Our customers move loaded pallets between floor places and low racks on night shifts that have no drivers.
We need a driverless forklift truck for this work, 200 a year.

1. Carry 1,400 kg with its centre 600 mm from the fork heel. Pallets are EN 13698, 1,200 x 800 mm, entered at the short end, and may stand 50 mm to one side of their place.
2. Raise the forks to at least 2,600 mm, and take a full load from floor to top within 30 s.
3. Rack bays leave 75 mm on each side of the pallet. Loads may sit 50 mm off centre.
4. With forks lowered, stay within 2,550 mm long, 1,150 mm wide and 2,500 mm high, for our gates and doors. Mass with battery: 1,400 kg at most.
5. Turn, unladen, within a radius of 2,000 mm.
6. Travel at 1 m/s or more on level concrete, laden. Climb short ramps of 4 percent, and keep grip in floor hollows of 3 mm.
7. Work seven hours between charges. Charge unattended at our 24 V, 60 A points, which touch the truck's side with two sprung contacts, one above the other, 45 mm apart and centred 85 mm above the floor.
8. People walk in the same aisles, so ISO 3691-4 applies. Anything that sticks out low down must bear a person's step of 1,000 N.
9. Use is indoors and dry.
10. A plate fabrication shop will build it. The volume doesn't pay for injection moulds or casting patterns, and edges on large plates can be broken only by hand.

---

**Where the load wants to tip the truck**

The payload weighs 13.7 kN and sits 600 mm ahead of the heel. Whatever carries it must stand near that point or balance it from behind. A counterweight comes first. At the full 2,550 mm, forks of 1,150 leave 1,400 for the body, so its centre of mass lies about 700 behind the heel. With the axle 100 behind the heel, balance takes 1,400 x 700 / 600 = 1,630 kg. That breaks the mass limit before any margin.

So two legs run out under the forks. Their rocker pins lie 555 ahead of the heel, only 45 short of the load's centre. The price is that the legs enter the rack bay too. The floor below must be clear, or hold a pallet that faces the same way and lies within 40 of the truck's middle line: its openings end 300 from their middle, and the rocker pins 260.

**Ninety millimetres for leg and fork**

The pallet's opening is 100 high. I spend 30 on ground clearance, 50 on the leg, 4 on a gap and 6 on the fork's top, which makes 90. Each leg is a solid S355 bar, 100 x 50. The roller end carries about 17.5 kN by estimate, 8.75 per leg. If the mast's foot gave no support, the stress at the bulkhead would be 8,750 x 813 / 41,667 = 171 MPa. A load 50 off centre, on a pallet that sits 20 aside on the forks, adds 13.7 x 70 / 380 = 2.5 kN to one leg, which makes 220 MPa. At full height the forks stand further aside, by estimate up to 68 with the load 50 off and so up to 95 with it 70 off. This grows to 13.7 x 165 / 380 = 5.9 kN and about 290 MPa, against a yield of 335 for S355 this thick.

Each fork is a channel 180 wide, bent from 6 mm S355. At the heel it would see 365 MPa alone, so two 15 mm ribs run inside it, beside the leg, and bring this to 127. Where the ribs end, 360 from the heel, a load spread over the pallet leaves 2.0 kN m per fork, or 179 MPa. With the load 70 off, one fork takes 68 percent instead of half, and this becomes 245 MPa, still well below the yield of 355. The tips narrow by 13 degrees a side and clear the pallet's blocks with 60 mm of sideways error.

**A mast that folds under the door**

A single-stage mast for 2,600 is taller than the 2,500 door. Two stages close to 2,030. One cylinder pushes the inner mast 1,422, and two leaf chains double that. Nobody has to look through the mast, so the cylinder stands in the middle, with one hose and one burst valve.

It must push 2 x (1,400 + 135) x 9.81 + 130 x 9.81 = 31.4 kN. A 55 bore at 160 bar gives 38 kN. A cylinder sealed only at its 45 rod would give 25 kN and fail, so this one is ordered with its seal at the piston, and the space above breathes. The rod's free 1,627 buckles at 158 kN, taken as pinned at both ends. Each chain carries 7.5 kN and breaks at 49.

The load's moment on the carriage rollers is 13.7 x 0.71 / 0.35 = 28 kN, or 14 per roller. The inner rails, 120 x 50 with 15 mm walls, bend at 4.9 kN m / 84,600 mm³ = 58 MPa. Acetal pads in the roller stubs take side thrust. Welded frames scatter in width, so shims under the pads are picked for 0.3 of play.

**One wheel that drives and steers**

Two fixed drive wheels under the body would turn the truck about the body, and the leg rollers would have to swivel. No swivel fits under a fork. One steered wheel, turned to 90 degrees, swings the truck about the rollers instead. The farthest bumper corner then runs at about 1,730.

The traction motor gives 4.8 x 29.9 x 0.92 = 132 N m at the wheel, and 360 at peak. Rolling at 2 percent takes 59 N m. A 4 percent ramp raises this to 176, so ramps use short-term torque. At 3,000 rpm the 230 wheel runs at 1.2 m/s.

Steering gets 1.27 x 50 x 4.2 x 0.85 = 227 N m. Scrubbing a 75 wide tyre at a friction of 0.7 needs about 110 under 8.4 kN, the whole unladen drive end with the castors barely touching. The motor alone holds the angle.

**Castors that mustn't steal the grip**

One wheel in the middle lets a raised load rock the body, so a castor stands on each side. Rigid castors would lift the drive wheel in a hollow. Sprung ones start at 1.0 kN each and reach 1.15 after 5 mm, where a solid stop takes over. The drive wheel keeps about 5.7 of an estimated 8.0 kN at that end. On a 4 percent ramp's foot, a castor touching 65 from the drive axle moves 2.6 mm. The stop, not the spring, holds a high load upright. Six shims above each strut are drawn out one by one as the tyre wears.

**Seeing along the flanks**

Two safety scanners stand at opposite corners, each with its axis 8 outside the body's side. Set inside the body, they couldn't see along it. Their guards make the truck 1,006 wide. Each is of 6 mm S355, and a 1,000 N step on its outer edge gives 1,000 x 202 / 792 = 255 MPa through its mounting holes. A third scanner looks out through a slot in the nose, and a small one looks between the legs. A safety controller can take the torque off both drives, drop the brake, pump and lowering valve, and open the main contactor.

**A heavy battery, used as ballast**

A sealed gel battery of 24 V and 300 Ah weighs 290 kg. It stands between mast and drive, where 77 percent of its weight lands on the drive end. A lighter battery would cost grip. At 80 percent discharge it gives 5.8 kWh, or 0.8 kW over seven hours. The charge contacts are dead until their contactor closes.

Leads to the steered motor hang in slack arches. The encoder's are tied on the far side of the steering axis, so that steering bends them and hardly twists them. Fork leads climb in conduit and run over pulleys beside the chain sheaves.

**What 200 a year allows**

Chassis, mast frames and carriage are laser-cut plate, sawn bar and rolled mast channel, welded and painted. The seats of the steering gears stay out of the weldments: the steering plate is machined in one set-up and screwed down, which fixes the gear centres. Flat and bent covers are sheet steel. The faceted hood and the mast's head cover are vacuum formed from ABS, with 3 degrees of draft, on simple male tools. Large edges that a hand meets get a 0.3 break at the bench.

**Building it, and getting back in**

Rockers and struts go into the painted chassis first. The drive is built on its steering plate and lowered through the well, and it lifts out the same way. The mast, with carriage and cylinder inside, is bolted to the bulkhead while its foot rests on the legs. Power pack, wired plates, battery and covers follow. The hood is screwed down, since the battery takes no water, and its leads have loops so that it can be lifted and unplugged. A window in the nose wall reaches the wheel screws and gearbox oil.

**Check against the brief**

1. Payload: static stresses stay below yield on paper. Fatigue isn't shown: the welds of legs, forks and mast have to be worked out for a working life of lifts before release, and then tested. Pallet 50 aside: missed with a full one. The tips clear 60, but the forks behind them only 20, so the taper must push the pallet 30 across. A full one won't move: the unladen roller end weighs 17.5 - 13.7 x 1,350 / 1,305 = 3.3 kN against the pallet's 13.7, so the truck slides instead. Before release, the truck needs a sensor on the carriage that finds the openings of the pallet and of any on the floor below it, and must line up its forks to within 20 and its legs to within 40 before it enters, or stay out; this costs time at each pallet and is to be tested.
2. Fork height: met, 2,934 against 2,600. Time: 8 l/min gives 112 mm/s at the forks, so 25 s; to be tested.
3. Rack gap: missed by estimate. I estimate that the forks stand 59 to 68 aside at full height with the load 50 off centre. The pallet may sit another 20 aside on them, which makes 79 to 88 against 75, and more because its load then sits 70 off. A pallet that stands 50 aside in its bay leaves only 75 - 50 = 25 for this when it is lifted. A raised pallet can strike an upright and fall. This is the tightest point of the design. Before release, the carriage needs a side shift, guided by a sensor that watches the gap, to hold the pallet off the uprights while its weight comes on or goes off, and to centre the forks before they come down over the legs. Stiffening alone may not do, as the legs have no room to grow; the shift adds mass, moves the load forward, and has to be worked out and tested. The model doesn't yet have the side shift, its sensor or the one that finds the openings.
4. Size: met, 2,300 x 1,006 x 2,270 against 2,550 x 1,150 x 2,500, which leaves 250 of length for the side shift. Mass: about 1,200 kg of the 1,400 by estimate without it, to be weighed.
5. Turning: met, about 1,730 against 2,000.
6. Speed: 1.2 m/s at the motor's rated speed, to be tested laden. Ramp and hollow: to be tested for grip.
7. Seven hours: to be tested on a real shift. Charge contacts: met, 45 apart and centred at 85.
8. ISO 3691-4: to be assessed and tested. Step load: the scanner guards hold, 255 MPa against 355; the bumper and the charge contacts, which also stick out, are to be tested.
9. Indoor use: met with paint, zinc and blackened steel.
10. Shop limits: met with no injection mould or casting pattern, though parts such as the steering gears and the formed ABS covers have to be made elsewhere, and the hand-broken edges cost bench time.

design.py (build123d, millimetres) builds the pieces and their assembly, and ends with product, the parts list, where each made piece names the folder of its shop programs. Its other words: bodies: what moves as one, the first standing still; joins: how the copies of a body hold; joints: a tree, each at 0 in the pose drawn; stops: copies that meet at the end of a range; couples: gears, screws, belts and cables; rolls: how it runs on the floor; springs: their two ends; cables: drawn only; order: each copy with the way it comes from, and how far; show: about six seconds of the product at work; along: threaded on before the wire is fixed; carries: the load of its use; yearly: how many are made in a year; spec: the ratings, loads, sizes and flows of such a product; drives: what moves each axis; tools: tool points with their payload; unit: two parts of one bought reducer or screw. Part 1 of 4:

FILE: design.py
"""Driverless pallet stacker, 1,400 kg: x runs along the forks, and the truck travels body first, so -y is its left."""

import math
from functools import cache

from build123d import *


LEFT, RIGHT = SIDES = (-1, 1)
GROUND = 30  # ground clearance
STROKE = 1422  # of the cylinder; the chains double it
MAST_UP = 80  # the inner mast stands this far above its lowest place
FORK_UP = 2 * MAST_UP
CLEAR = {3: 3.4, 4: 4.5, 5: 5.5, 6: 6.6, 8: 9, 10: 11, 12: 13.5, 16: 17.5}  # clearance holes, ISO 273
PITCH = {3: 0.5, 4: 0.7, 5: 0.8, 6: 1, 8: 1.25, 10: 1.5, 12: 1.75, 16: 2}
WELD_PLAY = 1
EDGE_BREAK = 0.3  # on the cut edges of large pieces that a hand meets; it is brushed on by hand before coating
WASHER, BUMPER_WASHER = (6.4, 18, 1.6), (8.4, 16, 1.6)  # ISO 7093, under each screw that bears on plastic; ISO 7089
GLAND_D, GLAND_BORE, GLAND_H, GLAND_THREAD = 20, 12, 24, 8  # M20 x 1.5

# Body
NOSE_X, REAR_X, HALF, CORNER = -825, 12, 430, 175
RIM_Z, SKIN, SKIN_R = 745, 2, 12
NOTCH_X, NOTCH_Z, SEAM, SKIRT_Z = -450, 195, 2, 35
SLOT_Z, SLOT_Y = (80, 125), (-360, 215)  # the nose scanner looks out here
SHELL_SCREWS = [(x, z) for x in (-605, -495) for z in (90, 690)]
PANEL_SCREWS = [(x, z) for x in (-425, -20) for z in (225, 690)]
VENT_X, VENT_Z, VENT, VENT_STEP, VENTS = -540, 520, (110, 8), 22, 10  # on the right side
SIDE_STOP, PENDANT_AT = (-170, 600), (-90, 600)  # second stop button, and the socket for the hand control, on the right side
BUMPER_X, BUMPER_Y, BUMPER_T, BUMPER_IN, BUMPER_NOTCH = -880, 275, 20, 38, 78
BUMPER_SCREWS = [(x, s * y) for x, y in ((-803, 170), (-672, 378)) for s in SIDES]
HOOD_WALL, HOOD_SHEET, HOOD_R, DRAFT, RIM_GAP = 3.65, 5, 16, 3, 0.5
DECK_Z, SLOPE_Z, SLOPE, CORNER_Z, BEVEL_Z, BEVEL = 876, 773, 22, 770, 840, 42  # inside the hood
HOOD_SCREWS = [(x, s * 345) for x in (-500, -130) for s in SIDES]
PANEL_HOLE = 22.5  # IEC 60947-5-1 mounting hole
SCREEN_AT, KEY_AT, RESET_AT = (130, 0), (225, 130), (225, -130)  # up the slope, and across
STOP_AT = (42, -165)  # up the left corner's bevel, and along it
GAS_VENT, GAS_VENT_Z, GAS_VENT_STEP, GAS_VENTS = 20, 848, 30, 24  # 75 cm2 in the hood's back, where EN 62485-3 asks 55 for the sealed battery on charge
AERIAL_AT = (-205, -40)

# Chassis
PLATE, BULKHEAD_T = 8, 12
INSIDE = HALF - SKIN - PLATE
PARTITION_X, NOSE_WALL_X, BATTERY_Z = -328, -640, 160
DRIVE_Z, DRIVE_T, DRIVE_FRONT = 287, 15, (-725, 335)
DRIVE_TOP, FLOOR_TOP = DRIVE_Z + DRIVE_T, GROUND + PLATE
SIDE_WINDOWS = [(-590, -370, 360, 660), (-280, -50, 270, 660), (-590, -460, 115, 260)]  # the low one serves a castor and its shims
NOSE_WINDOW = (-90, 90, 65, 245)  # it serves the drive wheel's screws, the gearbox's oil and the steering gears' grease
NOSE_NOTCHES = [(-35, 35, 277), (75, 130, 262)]  # clear of the steering plate's front screws, and of the pinion
BOLT_TIES, STIFFENER, STIFFENER_STEP = (225, 690), 30, 76  # two bars take the pull of the mast's upper bolts to the side plates
CABLE_WINDOW, CABLE_SLOT, WINDOW_R, LINING = (-410, -325, 345, 520), (-295, -60, 330, 410), 15, 2
GROMMET_HOLE, GROMMET_BORE, SMALL_GROMMET = 32, 24, (16, 11)
HOSE_Z, HOSE_D, HOSE_R, ELBOW, HOSE_END_L, PULLEY_Y = 130, 15, 100, (53, 70), 65, 121
OIL_THREAD, OIL_PITCH, OIL_STUD = 16.66, 1.337, 12  # G3/8
GROMMETS = [(0, HOSE_Z), (-60, 130), (0, 60), (-340, 110), (340, 110), (-325, BOLT_TIES[1]), (325, BOLT_TIES[1])]
GUSSET_Y, GUSSET = 110, (130, 170)
SHELF_X, SHELF_HALF, SHELF_TONGUE = (90, 185, 258), 132, 50  # it keeps clear of the legs, and ends 12 behind the forks' heel
POST_T, POST_R, POST_REACH, POST_Z, POST_W = 6, 6, 30, 670, 50
BATTERY, BATTERY_X = (284, 624, 627), -177  # DIN 43535 tray, 12 x 3 PzV 300
BATTERY_TOP, BATTERY_PLAY, GUIDE = BATTERY_Z + PLATE + BATTERY[2], 2, (240, 35, 10)
CLAMP_T, CLAMP_R, CLAMP_Y, CLAMP_SCREWS, CLAMP_SET = 5, 6, 150, (700, 725), 3
PACK_TIES = ((-120, 48), (-24, -48))
PLUG_AT, PLUG_HOLES = (-366, 625), ((-17.5, 0), (17.5, 0))
ISOLATOR_AT, ISOLATOR_D, ISOLATOR_HOLES = (-366, 460), 60, (60, 60)  # its handle lies outside, on the bulkhead beside the mast
PACK_Y, PACK_Z, PACK_PORT, PACK_HOLES = 325, 555, 53, ((10, -18), (10, 18))
CHARGE_AT, CHARGE, BAR, BAR_STEP, BAR_SINK = (-190, 85), (200, 90, 20), (140, 25, 10), 45, 5
CHARGE_HOLES = [(u, v) for u in (-88, 88) for v in (-32, 32)]
BAR_HOLES, CHARGE_R, BAR_R, BAR_PLAY, SLEEVE_D, SLEEVE_HOLE = (-50, 50), 8, 6, 0.6, 10, 10.2

# Legs and running gear
LEG_Y, LEG, LEG_END = 190, (100, 50), 722
LEG_TOP = GROUND + LEG[1]
WHEELBASE, DRIVE_X = 1305, -480
ROCKER_X, ROCKER_Z, ROCKER_T, ROCKER_HALF, ROCKER_EDGE = DRIVE_X + WHEELBASE, 55, 10, 49, 20
LEG_CHEEK_T, LEG_CHEEK_X = 15, (640, 935)
ROLLER_D, ROLLER_W, ROLLER_STEP, AXLE_D, BUSH_D, ROCKER_TILT = 80, 70, 55, 20, 23, 4
B6204 = (20, 47, 14)
SPACER_D, SPACER_L, SPACER_PLAY = 27, 3.9, 0.5
CASTOR_X, CASTOR_Y, CASTOR_H, CASTOR_D, CASTOR_TRAIL, CASTOR_PLATE_T = -505, 300, 164, 125, 40, 6
CASTOR_HOLES, CASTOR_PAD = (105, 80), (140, 115, 12)
CASTOR_SPRING, CASTOR_TRAVEL = (8, 80, 4, 129), 5  # wire, outside, coils, free length; the travel keeps the drive wheel loaded at a ramp's foot, and its stop holds a raised load upright
STRUT_D, STRUT_L, STRUT_COLLAR, STRUT_SPIGOT, STRUT_BUSH, STRUT_PIN = 40, 144, (60, 23), (30, 8), (44, 30), (10, 55)
STRUT_FLANGE, STRUT_NECK, STRUT_SLOT, STRUT_HOLES = (110, 12), (56, 41), (11, 22), (44, 80)
CASTOR_SHIM, CASTOR_SHIMS, SHIM_X = 1, 6, (-40, 78)  # one is drawn out for each millimetre that the drive tyre wears
PAD_TOP, STRUT_Z = CASTOR_H + CASTOR_PAD[2], DRIVE_Z - CASTOR_SHIMS * CASTOR_SHIM

# Drive and steering
WHEEL_D, WHEEL_W, WHEEL_PCD, WHEEL_PILOT, WEB = 230, 75, 80, 50, (-4, 8)
BEVEL_RATIO, HELICAL_RATIO, LAYSHAFT_Y = 6.5, 4.6, 72
MODULE, GEAR_TEETH, PINION_TEETH, BACKLASH = 3, 84, 20, 0.2
GEAR_Z, GEAR_W, GEAR_BORE, GEAR_PCD, HUB_D, PILOT_H, GEAR_DOWEL = 272, 28, 45, 68, 135, 5, (8, 20)
STEER_T, STEER_WINDOW, STEER_WELL, SEAT_SINK, SEAT_PLAY, BORE_PLAY = 20, 160, 284, 5, 0.16, 0.04  # the whole drive lifts out through the well
STEER_PLATE, STEER_SCREWS = (-177, 121, -138, 160), [(x, s * y) for x, y in ((105, 120), (-160, 20)) for s in SIDES]  # from the steering axis
STEER_EYES = [(105, -80), (105, 80), (-160, 0)]  # M8 threads for lifting eyes
STEER_TOP = DRIVE_TOP + STEER_T
SEAT_Z = STEER_TOP - SEAT_SINK
SLEW_D, SLEW_OD, SLEW_B, SLEW_PITCH, SLEW_ROLLER = 90, 210, 25, 147.5, 10
SLEW_N, SLEW_PCI, SLEW_PCO, SLEW_SINK = 12, 112, 187, 8.6
PILOT_D, SINK_D, SINK = SLEW_D - 0.04, 14, 9
ADAPTER_Z, ADAPTER_D, ADAPTER_H, ADAPTER_HUB_H, MOTOR_PILOT, MOTOR_PCD = SEAT_Z + SLEW_B, 190, 25, 7, 60, 172
MOTOR_Z, MOTOR_H, MOTOR_FLANGE = ADAPTER_Z + ADAPTER_H, 220, 12
PEG_IN, PEG_Z, STOP_ANGLE, STOP_R, STOP_BLOCK = 50, 16, 105, 122, (30, 45)  # the peg meets a block at 95 degrees each way
BRAKE_OD, BRAKE_L, BRAKE_PCD, BRAKE_FLANGE, BRAKE_DISC, BRAKE_PLATE, BRAKE_HUB, BRAKE_AIR = 128, 57.4, 112, 9, 9, 7, 34, 0.2
BRAKE_Z, ENCODER_PLATE_T, ENCODER_PCD = MOTOR_Z + MOTOR_H, 5, 72
ENCODER_Z, ENCODER_HUB, ENCODER_CLAMP_Z, ENCODER_FLAT = BRAKE_Z + BRAKE_L + ENCODER_PLATE_T, (10, 20, 44), 40, 4
STEER_ANGLE, STEER_R = 32.5 * 360 / GEAR_TEETH, MODULE * (GEAR_TEETH + PINION_TEETH) / 2
GEARHEAD_PILOT, GEARHEAD_PCD, GEARHEAD_FLANGE, GEARHEAD_SHAFT = 70, 100, 10, (20, 46)
PINION_Z, PINION_W, PINION_H, PINION_HUB, KEY, KEYWAY, PINION_WASHER = 270, 31, 48, 44, (6, 30), 12.8, (32, 4)  # DIN 6885 key
FEELER_TEETH, FEELER_Z, FEELER_PILOT, FEELER_PCD, FEELER_FLANGE = 17, (284, 298), 60, 76, (88, 6)  # the steering encoder, whose pinion feels the gear
FEELER_ANGLE, FEELER_R = 51 * 360 / GEAR_TEETH, MODULE * (GEAR_TEETH + FEELER_TEETH) / 2

# Mast
RAIL_X, OUTER, INNER, RAIL_WALL = 107, (150, 50), (120, 50), 15
OUTER_Y, INNER_Y, MAST_TOP = 280, 225, 2030
RAIL_FRONT, INNER_FRONT = RAIL_X - OUTER[0] / 2, RAIL_X - INNER[0] / 2
FOOT_T, FOOT_END, FOOT_HALF = 25, 185, 286
FOOT_TOP = LEG_TOP + FOOT_T
INNER_Z, TOP_T = FOOT_TOP + 5, 25
TIE, MID_TIE_Z, UPPER_TIE_Z = (100, 20), 1320, 1800
MAST_BOLT_Y, MAST_BOLT_HOLE, UPPER_BOLTS, FLANGE_Y = (-250, -100, 100, 250), 18.5, (-15, 25), 248
INNER_TIE, INNER_TIE_Z, INNER_TIE_HALF = (80, 12), 205, INNER_Y - 10
MAST_ROLLER_Z, FORK_ROLLER_Z, ROLLER_PLAY = (180, 540), (170, 520), 0.4  # the rollers are picked from their oversizes to give this play
STUB_SPIGOT, STUB_COLLAR, STUB_D, STUB_L, STUB_RING = (25, 13), (60, 6), 45, 38, 24
STUB_SHIM = (55, 1)  # a pack on each side of a roller takes up its end play
THRUST_D, THRUST_SINK, THRUST_PLAY = 30, 10, 0.3  # a greased pad in each stub's end takes side thrust on the rail's web
THRUST_SHIM = (20, 28, 2)  # DIN 988 rings under each pad: a pack of 0.3 to 3.7 is picked to suit the welded frames, and sets the side play
CLIPS = {20: (1.2, 19, 1.3), 25: (1.2, 23.9, 1.3), 45: (1.75, 42.5, 1.85), 62: (2, 65, 2.15)}  # DIN 471 and 472: ring, groove, its width
BARREL_D, BORE_D, ROD_D, BARREL_TOP, BARREL_BASE, PISTON, BARREL_SPIGOT = 70, 55, 45, 1800, 60, 50, 30
ANCHOR_Z, ANCHOR_T, CHAIN_Y, CHAIN_R, CHAIN_D, ANCHOR_EYE = 1750, 20, 80, 53, 16, 75
SADDLE_HALF, SADDLE_BOLT_Y, SADDLE_X, SADDLE_THREAD = 56, 46, (2, 45), 18
SHEAVE_Z, SHEAVE_D, SHEAVE_W, SHEAVE_FLANGE, SHEAVE_SHOULDER = 1935, 108, 36, 5, 54
B3305, LUG_T, LUG_GAP, LUG_R = (25, 62, 25.4), 12, 38, 35
SHEAVE_SPACER, SHEAVE_PIN, PULLEY_W, PULLEY_D, PULLEY_GROOVE = (34, 6), (45, 134.5), 18, 132, (100, 13)  # the top tie, 4 over the pulley's flanges, keeps the cables in
RISER_X, RISER, RISER_THREAD = 66, (20, 2), 10  # the fork cables climb in M20 x 1.5 conduit, clear of the inner tie
LOWER_GRILLE, UPPER_GRILLE = GRILLES = (1005, 520, 3), (1560, 370, 2)  # finger guards that close the mast's front from tie to tie: z, height, rows of slots
GRILLE_HALF, GRILLE_LIP, GRILLE_T, GRILLE_OFF, GRILLE_FLANGE, GRILLE_EDGE = 228, 270, 2, 16, 12, 30
GRILLE_SLOT, GRILLE_STEP, GRILLE_SLOTS = (150, 4), (10, 165), 43  # too fine for a fingertip, as the inner mast passes behind
DUCT_X, DUCT_Z, DUCT, DUCT_T, DUCT_LIP, DUCT_SCREWS = 82, (800, 1780), (50, 30), 1.5, 24, (840, 1290, 1740)
RED_LAMP_AT, RED_LAMP_HOLES, RED_LAMP_PLUG = (158, 885), 36, (14, -34, 20)
SWITCH_Z = (MAST_ROLLER_Z[0], MAST_ROLLER_Z[1] + STROKE)
SWITCH_X, SWITCH_GAP = 155, 1.5  # each switch is set to this gap from a mast roller's face, and locked by its nut
DRAW_WIRE_AT, DRAW_WIRE_HOLES, DRAW_WIRE_OUT = (136, -85), 42, 42

# Head
HEAD, HEAD_Z, HEAD_R, HEAD_WALL, HEAD_SHEET = (556, 266, 90), 1895, 28, 2.45, 4  # inside the cover
HEAD_T, HEAD_BEND = 6, 6
HEAD_X = REAR_X - HEAD_T
HEAD_SCREWS = [(u, v) for u in (-215, 215) for v in (-35, 85)]
BLUE_LAMP_AT, HEAD_CABLE, LIDAR_X, LIDAR_SHELF = (140, 65), -75, -24, (2038, 100, 68)
PEDESTAL_D, PEDESTAL_TOP, PEDESTAL_H, PEDESTAL_T, PEDESTAL_BORE, PEDESTAL_PCD, PEDESTAL_THREAD, LIDAR_PCD = 46, 80, 70, 8, 20, 33, 12, 64

# Scanner guards: each scanner's axis stands 8 outside the body's side, so that it sees along the flank
GUARD, GUARD_T, GUARD_R, GUARD_ROUND, GUARD_NOTCH = (150, 205, 140), 6, 10, 55, (24, 12)
GUARD_HOLES, MOUNT_T, SCANNER_Y, SCANNER_HOLES = [(s * 62, 40) for s in SIDES], 12, 140, (70, 60)
POD_Y, SIDE_POD, CORNER_POD, POD_CUT = FOOT_HALF + MOUNT_T, (185, 56), (-720, 70), 38  # x and z; the shell's cut-out begins so far along its corner
NOSE_SCANNER_X, SCANNER_PLATE, SCANNER_PLATE_HOLES = -768, (150, 100, 6), (128, 70)
REAR_SCANNER_X, LOW_SCANNER_HOLES = 225, 38

# Carriage and forks, lowered
FORK_L, FORK_W, FORK_TOP, FORK_T, FORK_R, HEEL_X = 1150, 180, 90, 6, 14, 270  # for EN 13698 pallets
TIP_L, TIP_TAPER, TIP_DIP, TIP_FLANGE, TIP_ROUND = 200, 13, 4, (175, 36), 20  # it finds a pallet that stands 60 aside
BACK_X, BACK_T, FACE_T, CARRIAGE_HALF, CARRIAGE_Z, CAP_T = 190, 12, 6, 280, (GROUND, 590, 670), 10
RIB_T, RIB_Y, RIB_END = 15, 62.5, 630
CHEEK_T, CHEEK_Y, CHEEK = 20, 170, (65, 112, 565)
CHAIN_LUG_Z, CHAIN_LUG, FORK_CABLE = 300, (138, 60, 143), (110, 220)
FORK_NOTCH, FORK_TUBE, FORK_TUBE_X = 38, (12, 2), (250, 1090)  # the tip sensor's lead runs in a tube along the inner flange
BACKREST_T, BACKREST_Z, BACKREST_BOLTS = 8, (612, 970), [(y, 640) for y in (-220, -90, 90, 220)]
TAB_X, TAB_Z, PALLET_EYE = 1190, 54, (90, 110)  # the heel's sensor sees the pallet's cross board, on the floor and on the forks

# Electrical plates
TRAY_T, TRAY_R, TRAY_FOOT, TRAY_TOP, EAR = 6, 8, 50, 690, 7
CONTROL_X, CONTROL_HALF, CONTROL_FEET, CONTROL_SLOT = -708, 250, (-200, 0, 200), (-200, 200, 495, 545)
POWER_Y, POWER_X, POWER_FEET, FOOT_HOLE = -193, (-630, -340), (-595, -485, -375), 30
COMPUTER, SAFETY, SERVO_DRIVE, CONVERTER = (-135, 620, 180, 110, 55), (110, 620, 220, 110, 70), (-175, 410, 110, 110, 45), (160, 400, 120, 100, 45)  # place, width, height, depth
INVERTER, FUSE_BOX, MAIN_FUSE = (-535, 590, 150, 150, 60), (-555, 390, 110, 70, 45), (-410, 380, 90, 36, 30)
MAIN_CONTACTOR, PUMP_CONTACTOR = (-390, 480, 60, 70, 60), (-390, 610, 60, 70, 60)
CHARGE_CONTACTOR = (-370, 400, 54, 60, 50)  # on the bulkhead, beside the battery
BOARD_AT, BOARD, BOARD_STANDOFF, BOARD_HOLES = (-10, 410), (150, 100, 1.6), 10, [(8, 29), (0, -29), *[(s * 70, t * 45) for s in SIDES for t in SIDES]]
BOARD_PLUG_STEP, BOARD_PLUG_V = 16, 40


def polar(r, angle, x=0, y=0):
    return x + r * math.cos(math.radians(angle)), y + r * math.sin(math.radians(angle))


def ring(d, count, start=0, x=0, y=0):
    """Points on a bolt circle."""
    return [polar(d / 2, start + 360 * k / count, x, y) for k in range(count)]


def corners(w, h, x=0, y=0):
    return [(x + a * w / 2, y + b * h / 2) for a in SIDES for b in SIDES]


def across(x):
    """For a plate across the truck: its sketch is (y, z), and it grows toward the forks."""
    return Plane((x, 0, 0), (0, 1, 0), (1, 0, 0)).location


def ahead(x):
    """For what faces the nose: its sketch is (-y, z)."""
    return Plane((x, 0, 0), (0, -1, 0), (-1, 0, 0)).location


def along(y, t=0):
    """For a plate of thickness t along the truck, its middle at y: its sketch is (x, z)."""
    return Plane((0, y + t / 2, 0), (1, 0, 0), (0, -1, 0)).location


def outward(side, x, y, z):
    """On that side of the truck, y from the middle, with z pointing out and y up."""
    return Plane((x, side * y, z), (-side, 0, 0), (0, side, 0)).location


FLIP = Rot(180, 0, 0)
STEER_AT, FEELER_AT = polar(STEER_R, STEER_ANGLE), polar(FEELER_R, FEELER_ANGLE)  # from the steering axis, as are the stop blocks
STOP_BLOCKS = [polar(STOP_R, s * STOP_ANGLE) for s in SIDES]
HOOD_CORNER = HALF - CORNER - HOOD_WALL * math.tan(math.radians(22.5))
SLOPE_PLANE = Pos(NOSE_X + HOOD_WALL, 0, SLOPE_Z) * Rot(0, -SLOPE, 0) * Pos(0, 0, HOOD_WALL)
BEVEL_PLANE = Pos(NOSE_X + HOOD_WALL, -HOOD_CORNER, CORNER_Z) * Rot(0, 0, 45) * Rot(0, -BEVEL, 0) * Pos(0, 0, HOOD_WALL)
ROOT_X, TIP_X = BACK_X + BACK_T, HEEL_X + FORK_L - TIP_L
LEAD = 1  # lead-in chamfer


# Sketch and feature helpers, used inside the builders

def span(u0, u1, v0, v1, r=0, mode=Mode.ADD):
    with Locations(((u0 + u1) / 2, (v0 + v1) / 2)):
        if r:
            RectangleRounded(abs(u1 - u0), abs(v1 - v0), r, mode=mode)
        else:
            Rectangle(abs(u1 - u0), abs(v1 - v0), mode=mode)


def holes(d, points):
    with Locations(*points):
        Circle(d / 2, mode=Mode.SUBTRACT)


def outline(points, mode=Mode.ADD):
    turn = sum(a[0] * b[1] - b[0] * a[1] for a, b in zip(points, [*points[1:], points[0]]))
    Polygon(*(points if turn > 0 else points[::-1]), align=None, mode=mode)


def both_sides(half):
    """A whole outline from its half at +y."""
    return [*half, *[(x, -y) for x, y in half[::-1]]]


def block(x0, x1, y0, y1, z0, z1, mode=Mode.ADD):
    with Locations(((x0 + x1) / 2, (y0 + y1) / 2, (z0 + z1) / 2)):
        Box(abs(x1 - x0), abs(y1 - y0), abs(z1 - z0), mode=mode)


def boss(d, start, way, length, mode=Mode.ADD):
    with Locations(Plane(start, z_dir=way)):
        Cylinder(d / 2, length, align=(Align.CENTER, Align.CENTER, Align.MIN), mode=mode)


def bore(d, start, way, depth):
    boss(d, start, way, depth, Mode.SUBTRACT)


def disc(d, z0, z1, at=((0, 0),), mode=Mode.ADD):
    with Locations(*[(x, y, (z0 + z1) / 2) for x, y in at]):
        Cylinder(d / 2, abs(z1 - z0), mode=mode)


def pierce(d, z0, z1, at=((0, 0),)):
    disc(d, z0, z1, at, Mode.SUBTRACT)


def drilled(d, start, way, depth):
    """A blind hole that ends in the drill's point."""
    bore(d, start, way, depth)
    with Locations(Plane(Vector(start) + Vector(way) * depth, z_dir=way)):
        Cone(d / 2, 0, d / 2 / math.tan(math.radians(59)), align=(Align.CENTER, Align.CENTER, Align.MIN), mode=Mode.SUBTRACT)


def tapped(d, start, way, depth):
    """A blind thread; its core hole goes three pitches deeper."""
    drilled(round(d - PITCH[d], 1), start, way, depth + 3 * PITCH[d])
    bore(d, start, way, depth)


def break_edges(piece, t, size):
    """Chamfers both edges of each cut through sheet of thickness t, but for round holes, which screws and devices cover. Size 0 leaves the piece as the laser cuts it."""
    through = lambda edge: edge.geom_type == GeomType.LINE and abs(edge.length - t) < 0.01
    if size:
        cuts = [face.edges() for face in piece.faces()]
        chamfer([edge for cut in cuts if sum(map(through, cut)) > 1 for edge in cut if not through(edge)], size)


def section(points):
    """Half a turned section, as (radius, z), ready to revolve."""
    with BuildSketch(Plane.XZ) as half:
        outline(points)
    return half.sketch


def strip(points, t, r, plane):
    """The section of a bent sheet, which lies to the left of the line through the points; r is the inside radius."""
    line = [Vector(p) for p in points]
    lefts = [Vector(0, 0, 1).cross(b - a).normalized() for a, b in zip(line, line[1:])]
    other = [p + (a + b) * (t / (1 + a.dot(b))) for p, a, b in zip(line, [lefts[0], *lefts], [*lefts, lefts[-1]])]
    with BuildSketch(plane) as bent:
        outline([(p.X, p.Y) for p in line + other[::-1]])
        for k in range(1, len(line) - 1):
            outer, inner = (line[k], other[k]) if lefts[k - 1].cross(lefts[k]).Z > 0 else (other[k], line[k])
            fillet(bent.vertices().sort_by_distance(outer)[0], r + t)
            fillet(bent.vertices().sort_by_distance(inner)[0], r)
    return bent.sketch


def faceted(faces, r, wall):
    """The room inside a formed cover, with edges of radius r, grown by wall. A face is a point and its outward normal."""
    with BuildPart() as form:
        Box(4000, 4000, 4000)
        for point, normal in faces:
            split(bisect_by=Plane(Vector(point) - Vector(normal) * r, z_dir=normal), keep=Keep.BOTTOM)
        offset(amount=r + wall, kind=Kind.ARC)
    return form.part


def leaning(heading, slope):
    """The normal of a face that falls by slope toward heading."""
    return (*polar(math.sin(math.radians(slope)), heading), math.cos(math.radians(slope)))


def teeth(count, inside):
    """An involute gear's rim at 20 degrees, down to the radius inside, with a tooth on +x."""
    pitch_r = MODULE * count / 2
    base, tip, root = pitch_r * math.cos(math.radians(20)), pitch_r + MODULE, pitch_r - 1.25 * MODULE
    involute = lambda r: math.degrees(math.tan(a := math.acos(min(base / r, 1))) - a)
    half = lambda r: 90 / count - math.degrees(BACKLASH / 2 / pitch_r) + involute(pitch_r) - involute(r)
    radii = [max(base, root) + (tip - max(base, root)) * k / 4 for k in range(5)]
    with BuildSketch() as tooth:
        with BuildLine():
            flanks = [Spline(*[polar(r, way * half(r)) for r in radii]) for way in SIDES]
            ThreePointArc(flanks[0] @ 1, (tip, 0), flanks[1] @ 1)
            Polyline(flanks[0] @ 0, polar(root - 1, -half(root)), polar(root - 1, half(root)), flanks[1] @ 0)
        make_face()
    with BuildSketch() as gear:
        Circle(root)
        Circle(inside, mode=Mode.SUBTRACT)
        with PolarLocations(0, count):
            add(tooth.sketch)
    return gear.sketch


# Chassis: a weldment of laser-cut plate, MAG welded and then painted

def leg_notches():
    for s in SIDES:
        span(s * LEG_Y - LEG[0] / 2 - WELD_PLAY, s * LEG_Y + LEG[0] / 2 + WELD_PLAY, 0, LEG_TOP, mode=Mode.SUBTRACT)


def make_bulkhead(edge=EDGE_BREAK):
    with BuildPart() as plate:
        with BuildSketch():
            span(-INSIDE, INSIDE, GROUND, RIM_Z)
            leg_notches()
            holes(MAST_BOLT_HOLE, [(y, z) for y in MAST_BOLT_Y for z in BOLT_TIES])
            holes(GROMMET_HOLE, GROMMETS)
            holes(5, ears(CHARGE_CONTACTOR, -CHARGE_CONTACTOR[0], CHARGE_CONTACTOR[1]) + corners(*ISOLATOR_HOLES, *ISOLATOR_AT))
            holes(ISOLATOR_D, [ISOLATOR_AT])
        extrude(amount=BULKHEAD_T)
        break_edges(plate, BULKHEAD_T, edge)
    return plate.part


def make_bulkhead_stiffener():
    with BuildPart() as bar:
        with BuildSketch(Plane.XZ):
            Rectangle(STIFFENER, STIFFENER)
        extrude(amount=INSIDE, both=True)
    return bar.part


def make_partition(edge=EDGE_BREAK):
    with BuildPart() as plate:
        with BuildSketch():
            span(-INSIDE, INSIDE, GROUND, RIM_Z)
            leg_notches()
            span(*CABLE_WINDOW, WINDOW_R, Mode.SUBTRACT)
            span(-220, 220, 380, 650, 40, Mode.SUBTRACT)  # service opening
            holes(44, [(PACK_Y + PACK_PORT, PACK_Z)])  # hose
            holes(CLEAR[10], [(PACK_Y + u, PACK_Z + v) for u, v in PACK_HOLES])
            holes(6, [(s * CLAMP_Y, z) for s in SIDES for z in CLAMP_SCREWS])
            holes(6, [(PLUG_AT[0] + u, PLUG_AT[1] + v) for u, v in PLUG_HOLES])
        extrude(amount=PLATE)
        break_edges(plate, PLATE, edge)
    return plate.part


def side_plate(side, edge):
    with BuildPart() as plate:
        with BuildSketch():
            span(NOSE_WALL_X, REAR_X, GROUND, RIM_Z)
            for window in SIDE_WINDOWS:
                span(*window, 30, Mode.SUBTRACT)
            holes(6, SHELL_SCREWS + PANEL_SCREWS)
            if side == RIGHT:  # for the charge contacts
                span(CHARGE_AT[0] - 70, CHARGE_AT[0] + 70, CHARGE_AT[1] - 38, CHARGE_AT[1] + 38, 8, Mode.SUBTRACT)
                holes(6, [(CHARGE_AT[0] + u, CHARGE_AT[1] + v) for u, v in CHARGE_HOLES])
        extrude(amount=PLATE)
        break_edges(plate, PLATE, edge)
    return plate.part


def make_left_side_plate(edge=EDGE_BREAK):
    return side_plate(LEFT, edge)


def make_right_side_plate(edge=EDGE_BREAK):
    return side_plate(RIGHT, edge)


def make_drive_plate():
    with BuildPart() as plate:
        with BuildSketch():
            outline(both_sides([(PARTITION_X, INSIDE), (NOSE_WALL_X, INSIDE), DRIVE_FRONT]))
            span(DRIVE_X, PARTITION_X, -50, 50, mode=Mode.SUBTRACT)  # the well runs out at the partition
            with Locations((DRIVE_X, 0)):
                holes(STEER_WELL, [(0, 0)])
                holes(GEARHEAD_PILOT + 4, [STEER_AT])
                holes(FEELER_PILOT + 4, [FEELER_AT])
                holes(12, STEER_SCREWS)
            with Locations(*[(CASTOR_X, s * CASTOR_Y) for s in SIDES]):
                holes(STRUT_NECK[0] + 0.5, [(0, 0)])
                holes(CLEAR[8], corners(*STRUT_HOLES))
            holes(6, [(CONTROL_X + FOOT_HOLE, y) for y in CONTROL_FEET] + [(x, POWER_Y + FOOT_HOLE) for x in POWER_FEET])
        extrude(amount=DRIVE_T)
    return plate.part


def make_nose_wall(edge=EDGE_BREAK):
    with BuildPart() as plate:
        with BuildSketch():
            span(-INSIDE, INSIDE, GROUND, DRIVE_Z)
            span(*NOSE_WINDOW, 30, Mode.SUBTRACT)
            for y0, y1, z in NOSE_NOTCHES:
                span(y0, y1, z, RIM_Z, 6, Mode.SUBTRACT)
        extrude(amount=PLATE)
        break_edges(plate, PLATE, edge)
    return plate.part


def make_nose_floor(edge=EDGE_BREAK):
    with BuildPart() as plate:
        with BuildSketch():
            outline(both_sides([(NOSE_WALL_X, INSIDE), (NOSE_X + CORNER - 4, INSIDE), (NOSE_X + 2, HALF - CORNER)]))
            holes(8, BUMPER_SCREWS)
            holes(5, corners(*SCANNER_PLATE_HOLES[::-1], NOSE_SCANNER_X))
            holes(12, corners(*SCANNER_HOLES[::-1], NOSE_SCANNER_X))  # for the heads of the scanner's screws
        extrude(amount=PLATE)
        break_edges(plate, PLATE, edge)
    return plate.part


def make_gusset():
    with BuildPart() as plate:
        with BuildSketch():
            outline([(0, 0), (0, GUSSET[1]), (-15, GUSSET[1]), (-GUSSET[0], 15), (-GUSSET[0], 0)])
        extrude(amount=PLATE)
    return plate.part


def make_battery_floor():
    with BuildPart() as plate:
        with BuildSketch():
            span(PARTITION_X + PLATE, 0, -INSIDE, INSIDE)
            for s in SIDES:
                span(*CABLE_SLOT[:2], s * CABLE_SLOT[2], s * CABLE_SLOT[3], WINDOW_R, Mode.SUBTRACT)
        extrude(amount=PLATE)
    return plate.part


def make_battery_guide():
    with BuildPart() as plate:
        with BuildSketch() as flat:
            span(-GUIDE[0] / 2, GUIDE[0] / 2, 0, GUIDE[1])
            chamfer(flat.vertices().group_by(Axis.Y)[-1], GUIDE[2])
        extrude(amount=PLATE)
    return plate.part


def make_scanner_shelf():
    with BuildPart() as plate:
        with BuildSketch() as flat:
            outline(both_sides([(REAR_X, SHELF_HALF), (SHELF_X[0], SHELF_HALF), (SHELF_X[1], SHELF_TONGUE), (SHELF_X[2], SHELF_TONGUE)]))
            fillet(flat.vertices().group_by(Axis.X)[-1], 15)
            holes(5, [(REAR_SCANNER_X, s * LOW_SCANNER_HOLES) for s in SIDES])
        extrude(amount=PLATE)
    return plate.part


def make_leg():
    with BuildPart() as bar:
        with BuildSketch(Plane.YZ):
            Rectangle(*LEG)
        extrude(amount=LEG_END - PARTITION_X)
        chamfer(bar.faces().filter_by(Axis.X).edges(), EDGE_BREAK)
    return bar.part


def make_leg_cheek():
    with BuildPart() as plate:
        with BuildSketch() as flat:
            span(LEG_CHEEK_X[0] - ROCKER_X, LEG_CHEEK_X[1] - ROCKER_X, -LEG[1] / 2, LEG[1] / 2)
            fillet(flat.vertices().group_by(Axis.X)[-1], 20)
            holes(AXLE_D + 0.03, [(0, 0)])
        extrude(amount=LEG_CHEEK_T)
        bore(6, (0, LEG[1] / 2, LEG_CHEEK_T / 2), (0, -1, 0), LEG[1] / 2)
    return plate.part


def make_hood_post():
    """Its origin is the hood's screw; the foot reaches toward -y, to the side plate."""
    low, reach = POST_Z - DECK_Z, INSIDE - HOOD_SCREWS[1][1]
    with BuildPart() as post:
        extrude(strip([(POST_REACH, low), (POST_REACH, 0), (-15, 0)], POST_T, POST_R, Plane.XZ), POST_W / 2, both=True)
        with BuildSketch(Plane.YZ.offset(POST_REACH - POST_T)):
            outline([(-POST_W / 2, low), (-reach, low), (-reach, RIM_Z - DECK_Z - 5), (-POST_W / 2, RIM_Z - DECK_Z + 45)])
        extrude(amount=POST_T)
        pierce(6, -POST_T, 0)
    return post.part


def make_battery_clamp():
    """Its origin lies on the partition's front face, at the height of the battery's rim."""
    with BuildPart() as clamp:
        extrude(strip([(0, CLAMP_SCREWS[0] - BATTERY_TOP - 15), (0, 0), (38, 0)], CLAMP_T, CLAMP_R, Plane.XZ), 30, both=True)
        with BuildSketch(Plane.YZ):  # slots let it down onto the rim
            with Locations(*[(0, z - BATTERY_TOP) for z in CLAMP_SCREWS]):
                SlotCenterToCenter(2 * CLAMP_SET, CLEAR[6], rotation=90)
        extrude(amount=-CLAMP_T, mode=Mode.SUBTRACT)
    return clamp.part


BAR_SCREWS = [(u, s * BAR_STEP / 2) for s in SIDES for u in BAR_HOLES]


def make_charge_block():
    with BuildPart() as holder:
        with BuildSketch():
            RectangleRounded(*CHARGE[:2], CHARGE_R)
            holes(CLEAR[6], CHARGE_HOLES)
            holes(SLEEVE_HOLE, BAR_SCREWS)
        extrude(amount=CHARGE[2])
        with BuildSketch(Plane.XY.offset(CHARGE[2])):
            with GridLocations(0, BAR_STEP, 1, 2):
                RectangleRounded(BAR[0] + BAR_PLAY, BAR[1] + BAR_PLAY, BAR_R)
        extrude(amount=-BAR_SINK, mode=Mode.SUBTRACT)
    return holder.part


def make_contact_bar():
    with BuildPart() as bar:
        with BuildSketch():
            RectangleRounded(*BAR[:2], BAR_R)
            holes(6, [(u, 0) for u in BAR_HOLES])
        extrude(amount=BAR[2])
    return bar.part


# Castor struts

POST_LOW, SLOT_FLOOR = PAD_TOP + STRUT_COLLAR[1] + CASTOR_TRAVEL - STRUT_Z, STRUT_NECK[1] - STRUT_SLOT[1]
BUSH_Z = (POST_LOW, -STRUT_BUSH[1] / 2)
STRUT_PIN_Z, SPRING_L = STRUT_Z + SLOT_FLOOR + STRUT_PIN[0] / 2 - PAD_TOP, STRUT_Z - STRUT_FLANGE[1] - PAD_TOP
STRUT_BORE, STRUT_SHAFT, STRUT_PLUG, STRUT_PIN_HOLE = STRUT_D + 1, STRUT_D - 0.05, STRUT_SPIGOT[0] - 0.2, STRUT_PIN[0] - 0.02


def make_castor_post():
    """Its flange's top lies on z = 0. The stem's pin rests in its slot, and the stem's collar meets its lower end."""
    (flange, t), (neck, top), seat, sleeve = STRUT_FLANGE, STRUT_NECK, STRUT_BUSH[0] / 2, STRUT_COLLAR[0] / 2
    with BuildPart() as post:
        revolve(section([(seat + LEAD, POST_LOW), (sleeve, POST_LOW), (sleeve, -t), (flange / 2, -t), (flange / 2, 0), (neck / 2, 0), (neck / 2, top - LEAD), (neck / 2 - LEAD, top),
                         (seat + LEAD, top), (seat, top - LEAD), (seat, BUSH_Z[1]), (STRUT_BORE / 2, BUSH_Z[1]), (STRUT_BORE / 2, POST_LOW + STRUT_BUSH[1]), (seat, POST_LOW + STRUT_BUSH[1]), (seat, POST_LOW + LEAD)]), Axis.Z)
        block(-neck, neck, -STRUT_SLOT[0] / 2, STRUT_SLOT[0] / 2, SLOT_FLOOR, top, Mode.SUBTRACT)
        pierce(8, -t, 0, corners(*STRUT_HOLES))
    return post.part


def make_castor_stem():
    """Its collar stands on z = 0; the spigot is plug welded in the pad."""
    (collar, h), sunk = STRUT_COLLAR, STRUT_SPIGOT[1]
    with BuildPart() as stem:
        revolve(section([(0, -sunk), (STRUT_PLUG / 2 - LEAD, -sunk), (STRUT_PLUG / 2, LEAD - sunk), (STRUT_PLUG / 2, 0), (collar / 2, 0), (collar / 2, h), (STRUT_SHAFT / 2, h),
                         (STRUT_SHAFT / 2, STRUT_L - LEAD), (STRUT_SHAFT / 2 - LEAD, STRUT_L), (0, STRUT_L)]), Axis.Z)
        bore(STRUT_PIN_HOLE, (STRUT_D / 2, 0, STRUT_PIN_Z), (-1, 0, 0), STRUT_D)
    return stem.part


def make_castor_pad():
    with BuildPart() as plate:
        with BuildSketch():
            RectangleRounded(*CASTOR_PAD[:2], 10)
            holes(10, corners(*CASTOR_HOLES))
            holes(STRUT_SPIGOT[0], [(0, 0)])
        extrude(amount=CASTOR_PAD[2])
    return plate.part


def make_castor_spring():
    wire, outside = CASTOR_SPRING[:2]
    with BuildPart() as spring:
        disc(outside, 0, SPRING_L)
        pierce(outside - 2 * wire, 0, SPRING_L)
    return spring.part


def make_castor_shim():
    """Its slots are open: with the post's screws eased, a hook in its eye draws it out."""
    with BuildPart() as shim:
        with BuildSketch():
            span(*SHIM_X, -STRUT_FLANGE[0] / 2, STRUT_FLANGE[0] / 2, 6)
            for d, (x, y) in [(STRUT_NECK[0] + 1, (0, 0)), *[(CLEAR[8], at) for at in corners(*STRUT_HOLES)[2:]]]:
                holes(d, [(x, y)])
                span(SHIM_X[0], x, y - d / 2, y + d / 2, mode=Mode.SUBTRACT)
            holes(12, [(SHIM_X[1] - 13, 0)])
        extrude(amount=CASTOR_SHIM)
    return shim.part


# Rockers

ROCKER_DROP = ROLLER_D / 2 - ROCKER_Z
PIVOT_HALF = LEG[0] / 2 + LEG_CHEEK_T + 1  # to the circlips


def make_rocker_plate():
    with BuildPart() as plate:
        with BuildSketch():
            span(-ROLLER_STEP - ROCKER_EDGE, ROLLER_STEP + ROCKER_EDGE, ROCKER_DROP - ROCKER_EDGE, ROCKER_DROP + ROCKER_EDGE, 12)
            Circle(22)
            holes(BUSH_D, [(0, 0)])
            holes(AXLE_D + 0.03, [(s * ROLLER_STEP, ROCKER_DROP) for s in SIDES])
        extrude(amount=ROCKER_T)
        for s in SIDES:
            bore(5, (s * ROLLER_STEP, ROCKER_DROP + ROCKER_EDGE, ROCKER_T / 2), (0, -1, 0), ROCKER_EDGE)
    return plate.part


def pin_section(d, length, grooves=()):
    """A pin from z = 0 with chamfered ends; a groove is named by its lower edge."""
    floor, width = CLIPS[d][1:]
    notches = [p for z in grooves for p in ((d / 2, z), (floor / 2, z), (floor / 2, z + width), (d / 2, z + width))]
    return [(0, 0), (d / 2 - 1, 0), (d / 2, 1), *notches, (d / 2, length - 1), (d / 2 - 1, length), (0, length)]


PIN_END = 4  # a pin stands this far beyond the bearing edge of its circlip
PIVOT_L = 2 * (PIVOT_HALF + PIN_END)
SHEAVE_PIN_L = SHEAVE_PIN[1] - SHEAVE_PIN[0]


def end_grooves(d, length):
    return PIN_END - CLIPS[d][2], length - PIN_END


def make_roller_axle():
    with BuildPart() as axle:
        revolve(section(pin_section(AXLE_D, 2 * ROCKER_HALF)), Axis.Z)
    return axle.part


def make_rocker_pin():
    with BuildPart() as pin:
        revolve(section(pin_section(AXLE_D, PIVOT_L, end_grooves(AXLE_D, PIVOT_L))), Axis.Z)
    return pin.part


def make_roller_spacer():
    with BuildPart() as spacer:
        disc(SPACER_D, 0, SPACER_L)
        pierce(AXLE_D + SPACER_PLAY, 0, SPACER_L)
    return spacer.part


# Steering

GEAR_HUB_H, DOWEL_SEAT, DOWEL_DEPTH = SEAT_Z - GEAR_Z, GEAR_DOWEL[0] + 0.03, GEAR_DOWEL[1] / 2 + 4
SEATS = [(SLEW_OD + SEAT_PLAY, (0, 0), SEAT_SINK), (GEARHEAD_PILOT + BORE_PLAY, STEER_AT, STEER_T), (FEELER_PILOT + BORE_PLAY, FEELER_AT, STEER_T)]  # size, place, depth


def make_steering_plate():
    """It is screwed down, and never welded. Its three seats are cut in one set-up, and fix the gears' centres."""
    with BuildPart() as plate:
        with BuildSketch():
            span(*STEER_PLATE, 16)
            holes(STEER_WINDOW, [(0, 0)])
            holes(CLEAR[12], STEER_SCREWS)
            holes(12, STOP_BLOCKS)
            holes(8, ring(SLEW_PCO, SLEW_N, 15) + STEER_EYES)
            holes(6, ring(GEARHEAD_PCD, 4, STEER_ANGLE + 45, *STEER_AT))
            holes(5, ring(FEELER_PCD, 3, FEELER_ANGLE, *FEELER_AT))
        extrude(amount=STEER_T)
        for d, at, depth in SEATS:
            pierce(d, STEER_T - depth, STEER_T, [at])
            with Locations((*at, STEER_T - LEAD / 2)):
                Cone(d / 2, d / 2 + LEAD, LEAD, mode=Mode.SUBTRACT)
    return plate.part


def make_stop_block():
    with BuildPart() as post:
        disc(STOP_BLOCK[0], 0, STOP_BLOCK[1])
        pierce(CLEAR[12], 0, STOP_BLOCK[1])
    return post.part


def make_steering_gear():
    top = GEAR_HUB_H + PILOT_H
    with BuildPart() as gear:
        extrude(teeth(GEAR_TEETH, HUB_D / 2), GEAR_W)
        revolve(section([(0, 0), (HUB_D / 2, 0), (HUB_D / 2, GEAR_HUB_H), (PILOT_D / 2, GEAR_HUB_H), (PILOT_D / 2, top - LEAD), (PILOT_D / 2 - LEAD, top), (0, top)]), Axis.Z)
        revolve(section([(0, 0), (GEAR_BORE / 2 + LEAD, 0), (GEAR_BORE / 2, LEAD), (GEAR_BORE / 2, top), (0, top)]), Axis.Z, mode=Mode.SUBTRACT)
        pierce(CLEAR[8], 0, top, ring(GEAR_PCD, 6, 30) + ring(SLEW_PCI, 6))
        pierce(SINK_D, 0, SINK, ring(SLEW_PCI, 6))
        drilled(DOWEL_SEAT, (GEAR_PCD / 2, 0, 0), (0, 0, 1), DOWEL_DEPTH)  # a dowel clocks the gearbox to the gear
    return gear.part


def make_steering_pinion():
    r = GEARHEAD_SHAFT[0] / 2
    with BuildPart() as pinion:
        extrude(teeth(PINION_TEETH, GEARHEAD_SHAFT[0] / 2 - 1), PINION_W)
        disc(PINION_HUB, PINION_W, PINION_H)
        revolve(section([(0, 0), (r, 0), (r, PINION_H - LEAD), (r + LEAD, PINION_H), (0, PINION_H)]), Axis.Z, mode=Mode.SUBTRACT)
        block(0, KEYWAY, -KEY[0] / 2, KEY[0] / 2, 0, PINION_H, Mode.SUBTRACT)
    return pinion.part


def make_pinion_washer():
    """A screw in the shaft's end draws it up, and with it the pinion, against the shaft's shoulder."""
    with BuildPart() as washer:
        disc(PINION_WASHER[0], 0, PINION_WASHER[1])
        pierce(CLEAR[6], 0, PINION_WASHER[1])
    return washer.part


def make_motor_adapter():
    with BuildPart() as adapter:
        revolve(section([(MOTOR_PILOT / 2, -PILOT_H), (PILOT_D / 2 - LEAD, -PILOT_H), (PILOT_D / 2, LEAD - PILOT_H), (PILOT_D / 2, 0), (HUB_D / 2, 0), (HUB_D / 2, ADAPTER_HUB_H),
                         (ADAPTER_D / 2, ADAPTER_HUB_H), (ADAPTER_D / 2, ADAPTER_H), (MOTOR_PILOT / 2 + LEAD, ADAPTER_H), (MOTOR_PILOT / 2, ADAPTER_H - LEAD)]), Axis.Z)
        pierce(CLEAR[8], 0, ADAPTER_H, ring(SLEW_PCI, 6, 30))
        pierce(SINK_D, ADAPTER_H - SINK, ADAPTER_H, ring(SLEW_PCI, 6, 30))
        pierce(8, 0, ADAPTER_H, ring(MOTOR_PCD, 4, 45))
        bore(SPRING_PIN_D, (ADAPTER_D / 2, 0, PEG_Z), (-1, 0, 0), ADAPTER_D / 2)
    return adapter.part


def make_encoder_plate():
    with BuildPart() as plate:
        with BuildSketch():
            Circle(BRAKE_OD / 2 + 2)
            holes(24, [(0, 0)])
            holes(CLEAR[6], ring(BRAKE_PCD, 3, 90))
            holes(4, ring(ENCODER_PCD, 2, 90))
        extrude(amount=ENCODER_PLATE_T)
    return plate.part


# Mast. A rail's origin is the middle of its back at floor level; its flanges point to +y

def channel(size, z0):
    with BuildSketch(Plane.XY.offset(z0)) as profile:
        span(-size[0] / 2, size[0] / 2, 0, size[1])
        span(RAIL_WALL - size[0] / 2, size[0] / 2 - RAIL_WALL, RAIL_WALL, size[1], mode=Mode.SUBTRACT)
    return profile.sketch


DUCT_HOLES = [(DUCT_X + s * (DUCT[0] / 2 + DUCT_LIP - 8), z) for s in SIDES for z in DUCT_SCREWS]
RED_LAMP_SCREWS = [(RED_LAMP_AT[0], RED_LAMP_AT[1] + s * RED_LAMP_HOLES) for s in SIDES]
GRILLE_SCREW_Z = [z + s * (h / 2 - GRILLE_EDGE) for z, h, _ in GRILLES for s in SIDES]
RISERS = [(RISER_X, s * PULLEY_Y) for s in SIDES]


def outer_rail_holes(side):
    """Tapped holes as (size, pitch, mouth, way, blind): in the front flange, then in the web."""
    front = [(6, z) for z in GRILLE_SCREW_Z] + [(12, UPPER_TIE_Z + dz) for dz in UPPER_BOLTS]
    web = [(6, p) for p in RED_LAMP_SCREWS] + ([(6, p) for p in DUCT_HOLES] + [(12, (SWITCH_X, z)) for z in SWITCH_Z]) * (side == RIGHT)  # all with a pitch of 1
    return [(d, PITCH[d], (side * OUTER[0] / 2, OUTER_Y - FLANGE_Y, z), (-side, 0, 0), False) for d, z in front] + \
           [(d, 1, (side * (RAIL_X - x), 0, z), (0, 1, 0), x < RAIL_FRONT + RAIL_WALL) for d, (x, z) in web]


def outer_rail(side):
    with BuildPart() as rail:
        extrude(channel(OUTER, FOOT_TOP), MAST_TOP - FOOT_TOP)
        chamfer(rail.edges().group_by(Axis.Z)[-1], EDGE_BREAK)
        for d, _, mouth, way, blind in outer_rail_holes(side):
            (tapped if blind else bore)(d, mouth, way, RAIL_WALL)
    return rail.part


def make_left_outer_rail():
    return outer_rail(LEFT)


def make_right_outer_rail():
    return outer_rail(RIGHT)


def make_inner_rail():
    with BuildPart() as rail:
        extrude(channel(INNER, INNER_Z), MAST_TOP - TOP_T - INNER_Z)
        for z in MAST_ROLLER_Z:
            bore(STUB_SPIGOT[0], (0, 0, z), (0, 1, 0), RAIL_WALL)
    return rail.part


UPPER_BOLT_HOLES = [(s * FLANGE_Y, dz) for s in SIDES for dz in UPPER_BOLTS]


def tie(d=0, points=()):
    with BuildPart() as bar:
        with BuildSketch():
            Rectangle(2 * OUTER_Y, TIE[0])
            if points:
                holes(d, points)
        extrude(amount=TIE[1])
        chamfer(bar.faces().filter_by(Axis.X).edges(), EDGE_BREAK)
    return bar.part


def make_bolt_tie():
    return tie(16, [(y, 0) for y in MAST_BOLT_Y])


def make_middle_tie():
    return tie()


def make_upper_tie():
    return tie(CLEAR[12], UPPER_BOLT_HOLES)

def make_mast_foot(edge=EDGE_BREAK):
    with BuildPart() as plate:
        with BuildSketch():
            span(REAR_X, FOOT_END, -FOOT_HALF, FOOT_HALF)
            holes(RISER[0] + 0.5, RISERS)
            holes(BARREL_SPIGOT + 0.6, [(RAIL_X, 0)])
            holes(6, [(DRAW_WIRE_AT[0], DRAW_WIRE_AT[1] + s * DRAW_WIRE_HOLES) for s in SIDES])
        extrude(amount=FOOT_T)
        break_edges(plate, FOOT_T, edge)
    return plate.part


def make_anchor_shelf():
    """Its origin is on the cylinder's axis."""
    with BuildPart() as plate:
        with BuildSketch():
            span(RAIL_FRONT - RAIL_X, RISER_X + 24 - RAIL_X, -PULLEY_Y - 22, PULLEY_Y + 22)
            span(RAIL_FRONT - RAIL_X, 0, -SADDLE_HALF, SADDLE_HALF)
            holes(BARREL_D, [(0, 0)])
            holes(CLEAR[16], [(-CHAIN_R, s * CHAIN_Y) for s in SIDES])
            holes(GLAND_D, [(x - RAIL_X, y) for x, y in RISERS])  # a conduit from below, a gland from above
        extrude(amount=ANCHOR_T)
        for s in SIDES:
            tapped(8, (0, s * SADDLE_BOLT_Y, ANCHOR_T / 2), (-1, 0, 0), SADDLE_THREAD)
    return plate.part


def make_mast_conduit():
    with BuildPart() as tube:
        disc(RISER[0], LEG_TOP, ANCHOR_Z + RISER_THREAD)
        pierce(RISER[0] - 2 * RISER[1], LEG_TOP, ANCHOR_Z + RISER_THREAD)
    return tube.part


def make_cylinder_clamp():
    with BuildPart() as clamp:
        with BuildSketch() as flat:
            span(*SADDLE_X, -SADDLE_HALF, SADDLE_HALF)
            fillet(flat.vertices().group_by(Axis.X)[-1], 3)
            holes(BARREL_D, [(0, 0)])
        extrude(amount=ANCHOR_T)
        for s in SIDES:
            bore(CLEAR[8], (SADDLE_X[1], s * SADDLE_BOLT_Y, ANCHOR_T / 2), (-1, 0, 0), SADDLE_X[1])
    return clamp.part


def make_inner_tie():
    with BuildPart() as bar:
        with BuildSketch():
            Rectangle(2 * INNER_TIE_HALF, INNER_TIE[0])
        extrude(amount=INNER_TIE[1])
    return bar.part


def make_top_tie(edge=EDGE_BREAK):
    with BuildPart() as plate:
        with BuildSketch():
            RectangleRounded(INNER[0], 2 * INNER_Y, 5)
            holes(CLEAR[16], [(0, 0)])
        extrude(amount=TOP_T)
        break_edges(plate, TOP_T, edge)
    return plate.part


def make_sheave_lug():
    with BuildPart() as plate:
        with BuildSketch():
            span(-LUG_R, LUG_R, 0, MAST_TOP - TOP_T - SHEAVE_Z)
            Circle(LUG_R)
            holes(B3305[0] + 0.03, [(0, 0)])
        extrude(amount=LUG_T)
    return plate.part


STUB_RING_Z = STUB_COLLAR[1] + STUB_SHIM[1]
STUB_GROOVE = STUB_RING_Z + STUB_RING + STUB_SHIM[1]
STUB_SEAT, STUB_PLUG = STUB_D - 0.02, STUB_SPIGOT[0] - 0.1
THRUST_FLOOR, THRUST_FIT = STUB_L - THRUST_SINK, THRUST_D + 0.08
THRUST_Z = THRUST_FLOOR + THRUST_SHIM[2]
THRUST_L = OUTER_Y - RAIL_WALL - INNER_Y - THRUST_PLAY - THRUST_Z


def make_roller_stub():
    """The collar's back lies on z = 0; the collar is fillet welded, the spigot plug welded."""
    floor, width = CLIPS[STUB_D][1:]
    with BuildPart() as stub:
        revolve(section([(0, -STUB_SPIGOT[1]), (STUB_PLUG / 2 - LEAD, -STUB_SPIGOT[1]), (STUB_PLUG / 2, LEAD - STUB_SPIGOT[1]), (STUB_PLUG / 2, 0), (STUB_COLLAR[0] / 2, 0),
                         (STUB_COLLAR[0] / 2, STUB_COLLAR[1]), (STUB_SEAT / 2, STUB_COLLAR[1]), (STUB_SEAT / 2, STUB_GROOVE), (floor / 2, STUB_GROOVE), (floor / 2, STUB_GROOVE + width),
                         (STUB_SEAT / 2, STUB_GROOVE + width), (STUB_SEAT / 2, STUB_L - LEAD), (STUB_SEAT / 2 - LEAD, STUB_L), (0, STUB_L)]), Axis.Z)
        pierce(THRUST_D, THRUST_FLOOR, STUB_L)
    return stub.part


def make_thrust_pad():
    with BuildPart() as pad:
        disc(THRUST_FIT, 0, THRUST_L)
        chamfer(pad.edges().filter_by(GeomType.CIRCLE), LEAD)
    return pad.part


SHEAVE_TREAD, SHEAVE_SEAT, SHEAVE_STEP = 2 * CHAIN_R - CHAIN_D, B3305[1] - 0.02, (SHEAVE_W - B3305[2]) / 2
SHEAVE_ROOT, SHEAVE_RELIEF = 1.5, B3305[1] + 0.6  # radii beside the hardened tread, and a run-out at the ground seat's bottom


def make_chain_sheave():
    floor, width = CLIPS[B3305[1]][1:]
    clip = SHEAVE_W - SHEAVE_STEP
    with BuildPart() as sheave:
        revolve(section([(SHEAVE_SHOULDER / 2, 0), (SHEAVE_D / 2, 0), (SHEAVE_D / 2, SHEAVE_W), (SHEAVE_SEAT / 2 + LEAD, SHEAVE_W), (SHEAVE_SEAT / 2, SHEAVE_W - LEAD), (SHEAVE_SEAT / 2, clip + width),
                         (floor / 2, clip + width), (floor / 2, clip), (SHEAVE_SEAT / 2, clip), (SHEAVE_SEAT / 2, SHEAVE_STEP + width),
                         (SHEAVE_RELIEF / 2, SHEAVE_STEP + width), (SHEAVE_RELIEF / 2, SHEAVE_STEP), (SHEAVE_SHOULDER / 2, SHEAVE_STEP)]), Axis.Z)
        revolve(section([(SHEAVE_TREAD / 2, SHEAVE_FLANGE), (SHEAVE_D, SHEAVE_FLANGE), (SHEAVE_D, SHEAVE_W - SHEAVE_FLANGE), (SHEAVE_TREAD / 2, SHEAVE_W - SHEAVE_FLANGE)]), Axis.Z, mode=Mode.SUBTRACT)
        fillet(sheave.edges().filter_by(GeomType.CIRCLE).filter_by(lambda edge: math.isclose(edge.radius, SHEAVE_TREAD / 2)), SHEAVE_ROOT)
    return sheave.part


def make_sheave_spacer():
    with BuildPart() as spacer:
        disc(SHEAVE_SPACER[0], 0, SHEAVE_SPACER[1])
        pierce(B3305[0] + SPACER_PLAY, 0, SHEAVE_SPACER[1])
    return spacer.part


def make_sheave_pin():
    with BuildPart() as pin:
        revolve(section(pin_section(B3305[0], SHEAVE_PIN_L, end_grooves(B3305[0], SHEAVE_PIN_L))), Axis.Z)
    return pin.part


PULLEY_BORE, PULLEY_FLANGE = B3305[0] + 0.2, (PULLEY_W - PULLEY_GROOVE[1]) / 2


def make_cable_pulley():
    with BuildPart() as pulley:
        disc(PULLEY_D, 0, PULLEY_W)
        pierce(PULLEY_BORE, 0, PULLEY_W)
        revolve(section([(PULLEY_GROOVE[0] / 2, PULLEY_FLANGE), (PULLEY_D, PULLEY_FLANGE), (PULLEY_D, PULLEY_W - PULLEY_FLANGE), (PULLEY_GROOVE[0] / 2, PULLEY_W - PULLEY_FLANGE)]), Axis.Z, mode=Mode.SUBTRACT)
    return pulley.part


def mast_guard(h, rows, edge):
    """A pan whose lips lie on z = 0. It stands off from the inner tie, and flanges above and below keep it from bowing."""
    w, lip, t, off, gap = GRILLE_HALF, GRILLE_LIP, GRILLE_T, GRILLE_OFF, GRILLE_T + 1
    end, low = h / 2 - t, GRILLE_OFF - GRILLE_FLANGE
    with BuildPart() as guard:
        extrude(strip([(-lip, 0), (-w, 0), (-w, off), (w, off), (w, 0), (lip, 0)], t, t, Plane.XZ), end - gap, both=True)
        extrude(strip([(-end, low), (-end, off), (end, off), (end, low)], t, t, Plane.YZ), w - gap, both=True)
        pierce(7, 0, t, corners(2 * FLANGE_Y, h - 2 * GRILLE_EDGE))
        with BuildSketch(Plane.XY.offset(off)):
            with GridLocations(*GRILLE_STEP, GRILLE_SLOTS, rows):
                SlotOverall(*GRILLE_SLOT, rotation=90)
        extrude(amount=t, mode=Mode.SUBTRACT)
        break_edges(guard, t, edge)
    return guard.part


def make_mast_guard(edge=EDGE_BREAK):
    return mast_guard(*UPPER_GRILLE[1:], edge)


def make_lower_mast_guard(edge=EDGE_BREAK):
    return mast_guard(*LOWER_GRILLE[1:], edge)


def make_cable_duct(edge=EDGE_BREAK):
    """A hat section; its lips lie on z = 0, and it runs along y."""
    w, lip = DUCT[0] / 2, DUCT[0] / 2 + DUCT_LIP
    with BuildPart() as duct:
        extrude(strip([(-lip, 0), (-w, 0), (-w, DUCT[1]), (w, DUCT[1]), (w, 0), (lip, 0)], DUCT_T, DUCT_T, Plane.XZ.offset(-DUCT_Z[1])), DUCT_Z[1] - DUCT_Z[0])
        pierce(CLEAR[6], 0, DUCT_T, [(DUCT_X - x, z) for x, z in DUCT_HOLES])
        break_edges(duct, DUCT_T, edge)
    return duct.part


# Carriage

FORK_CABLE_HOLES = [(s * FORK_CABLE[0], FORK_CABLE[1]) for s in SIDES]
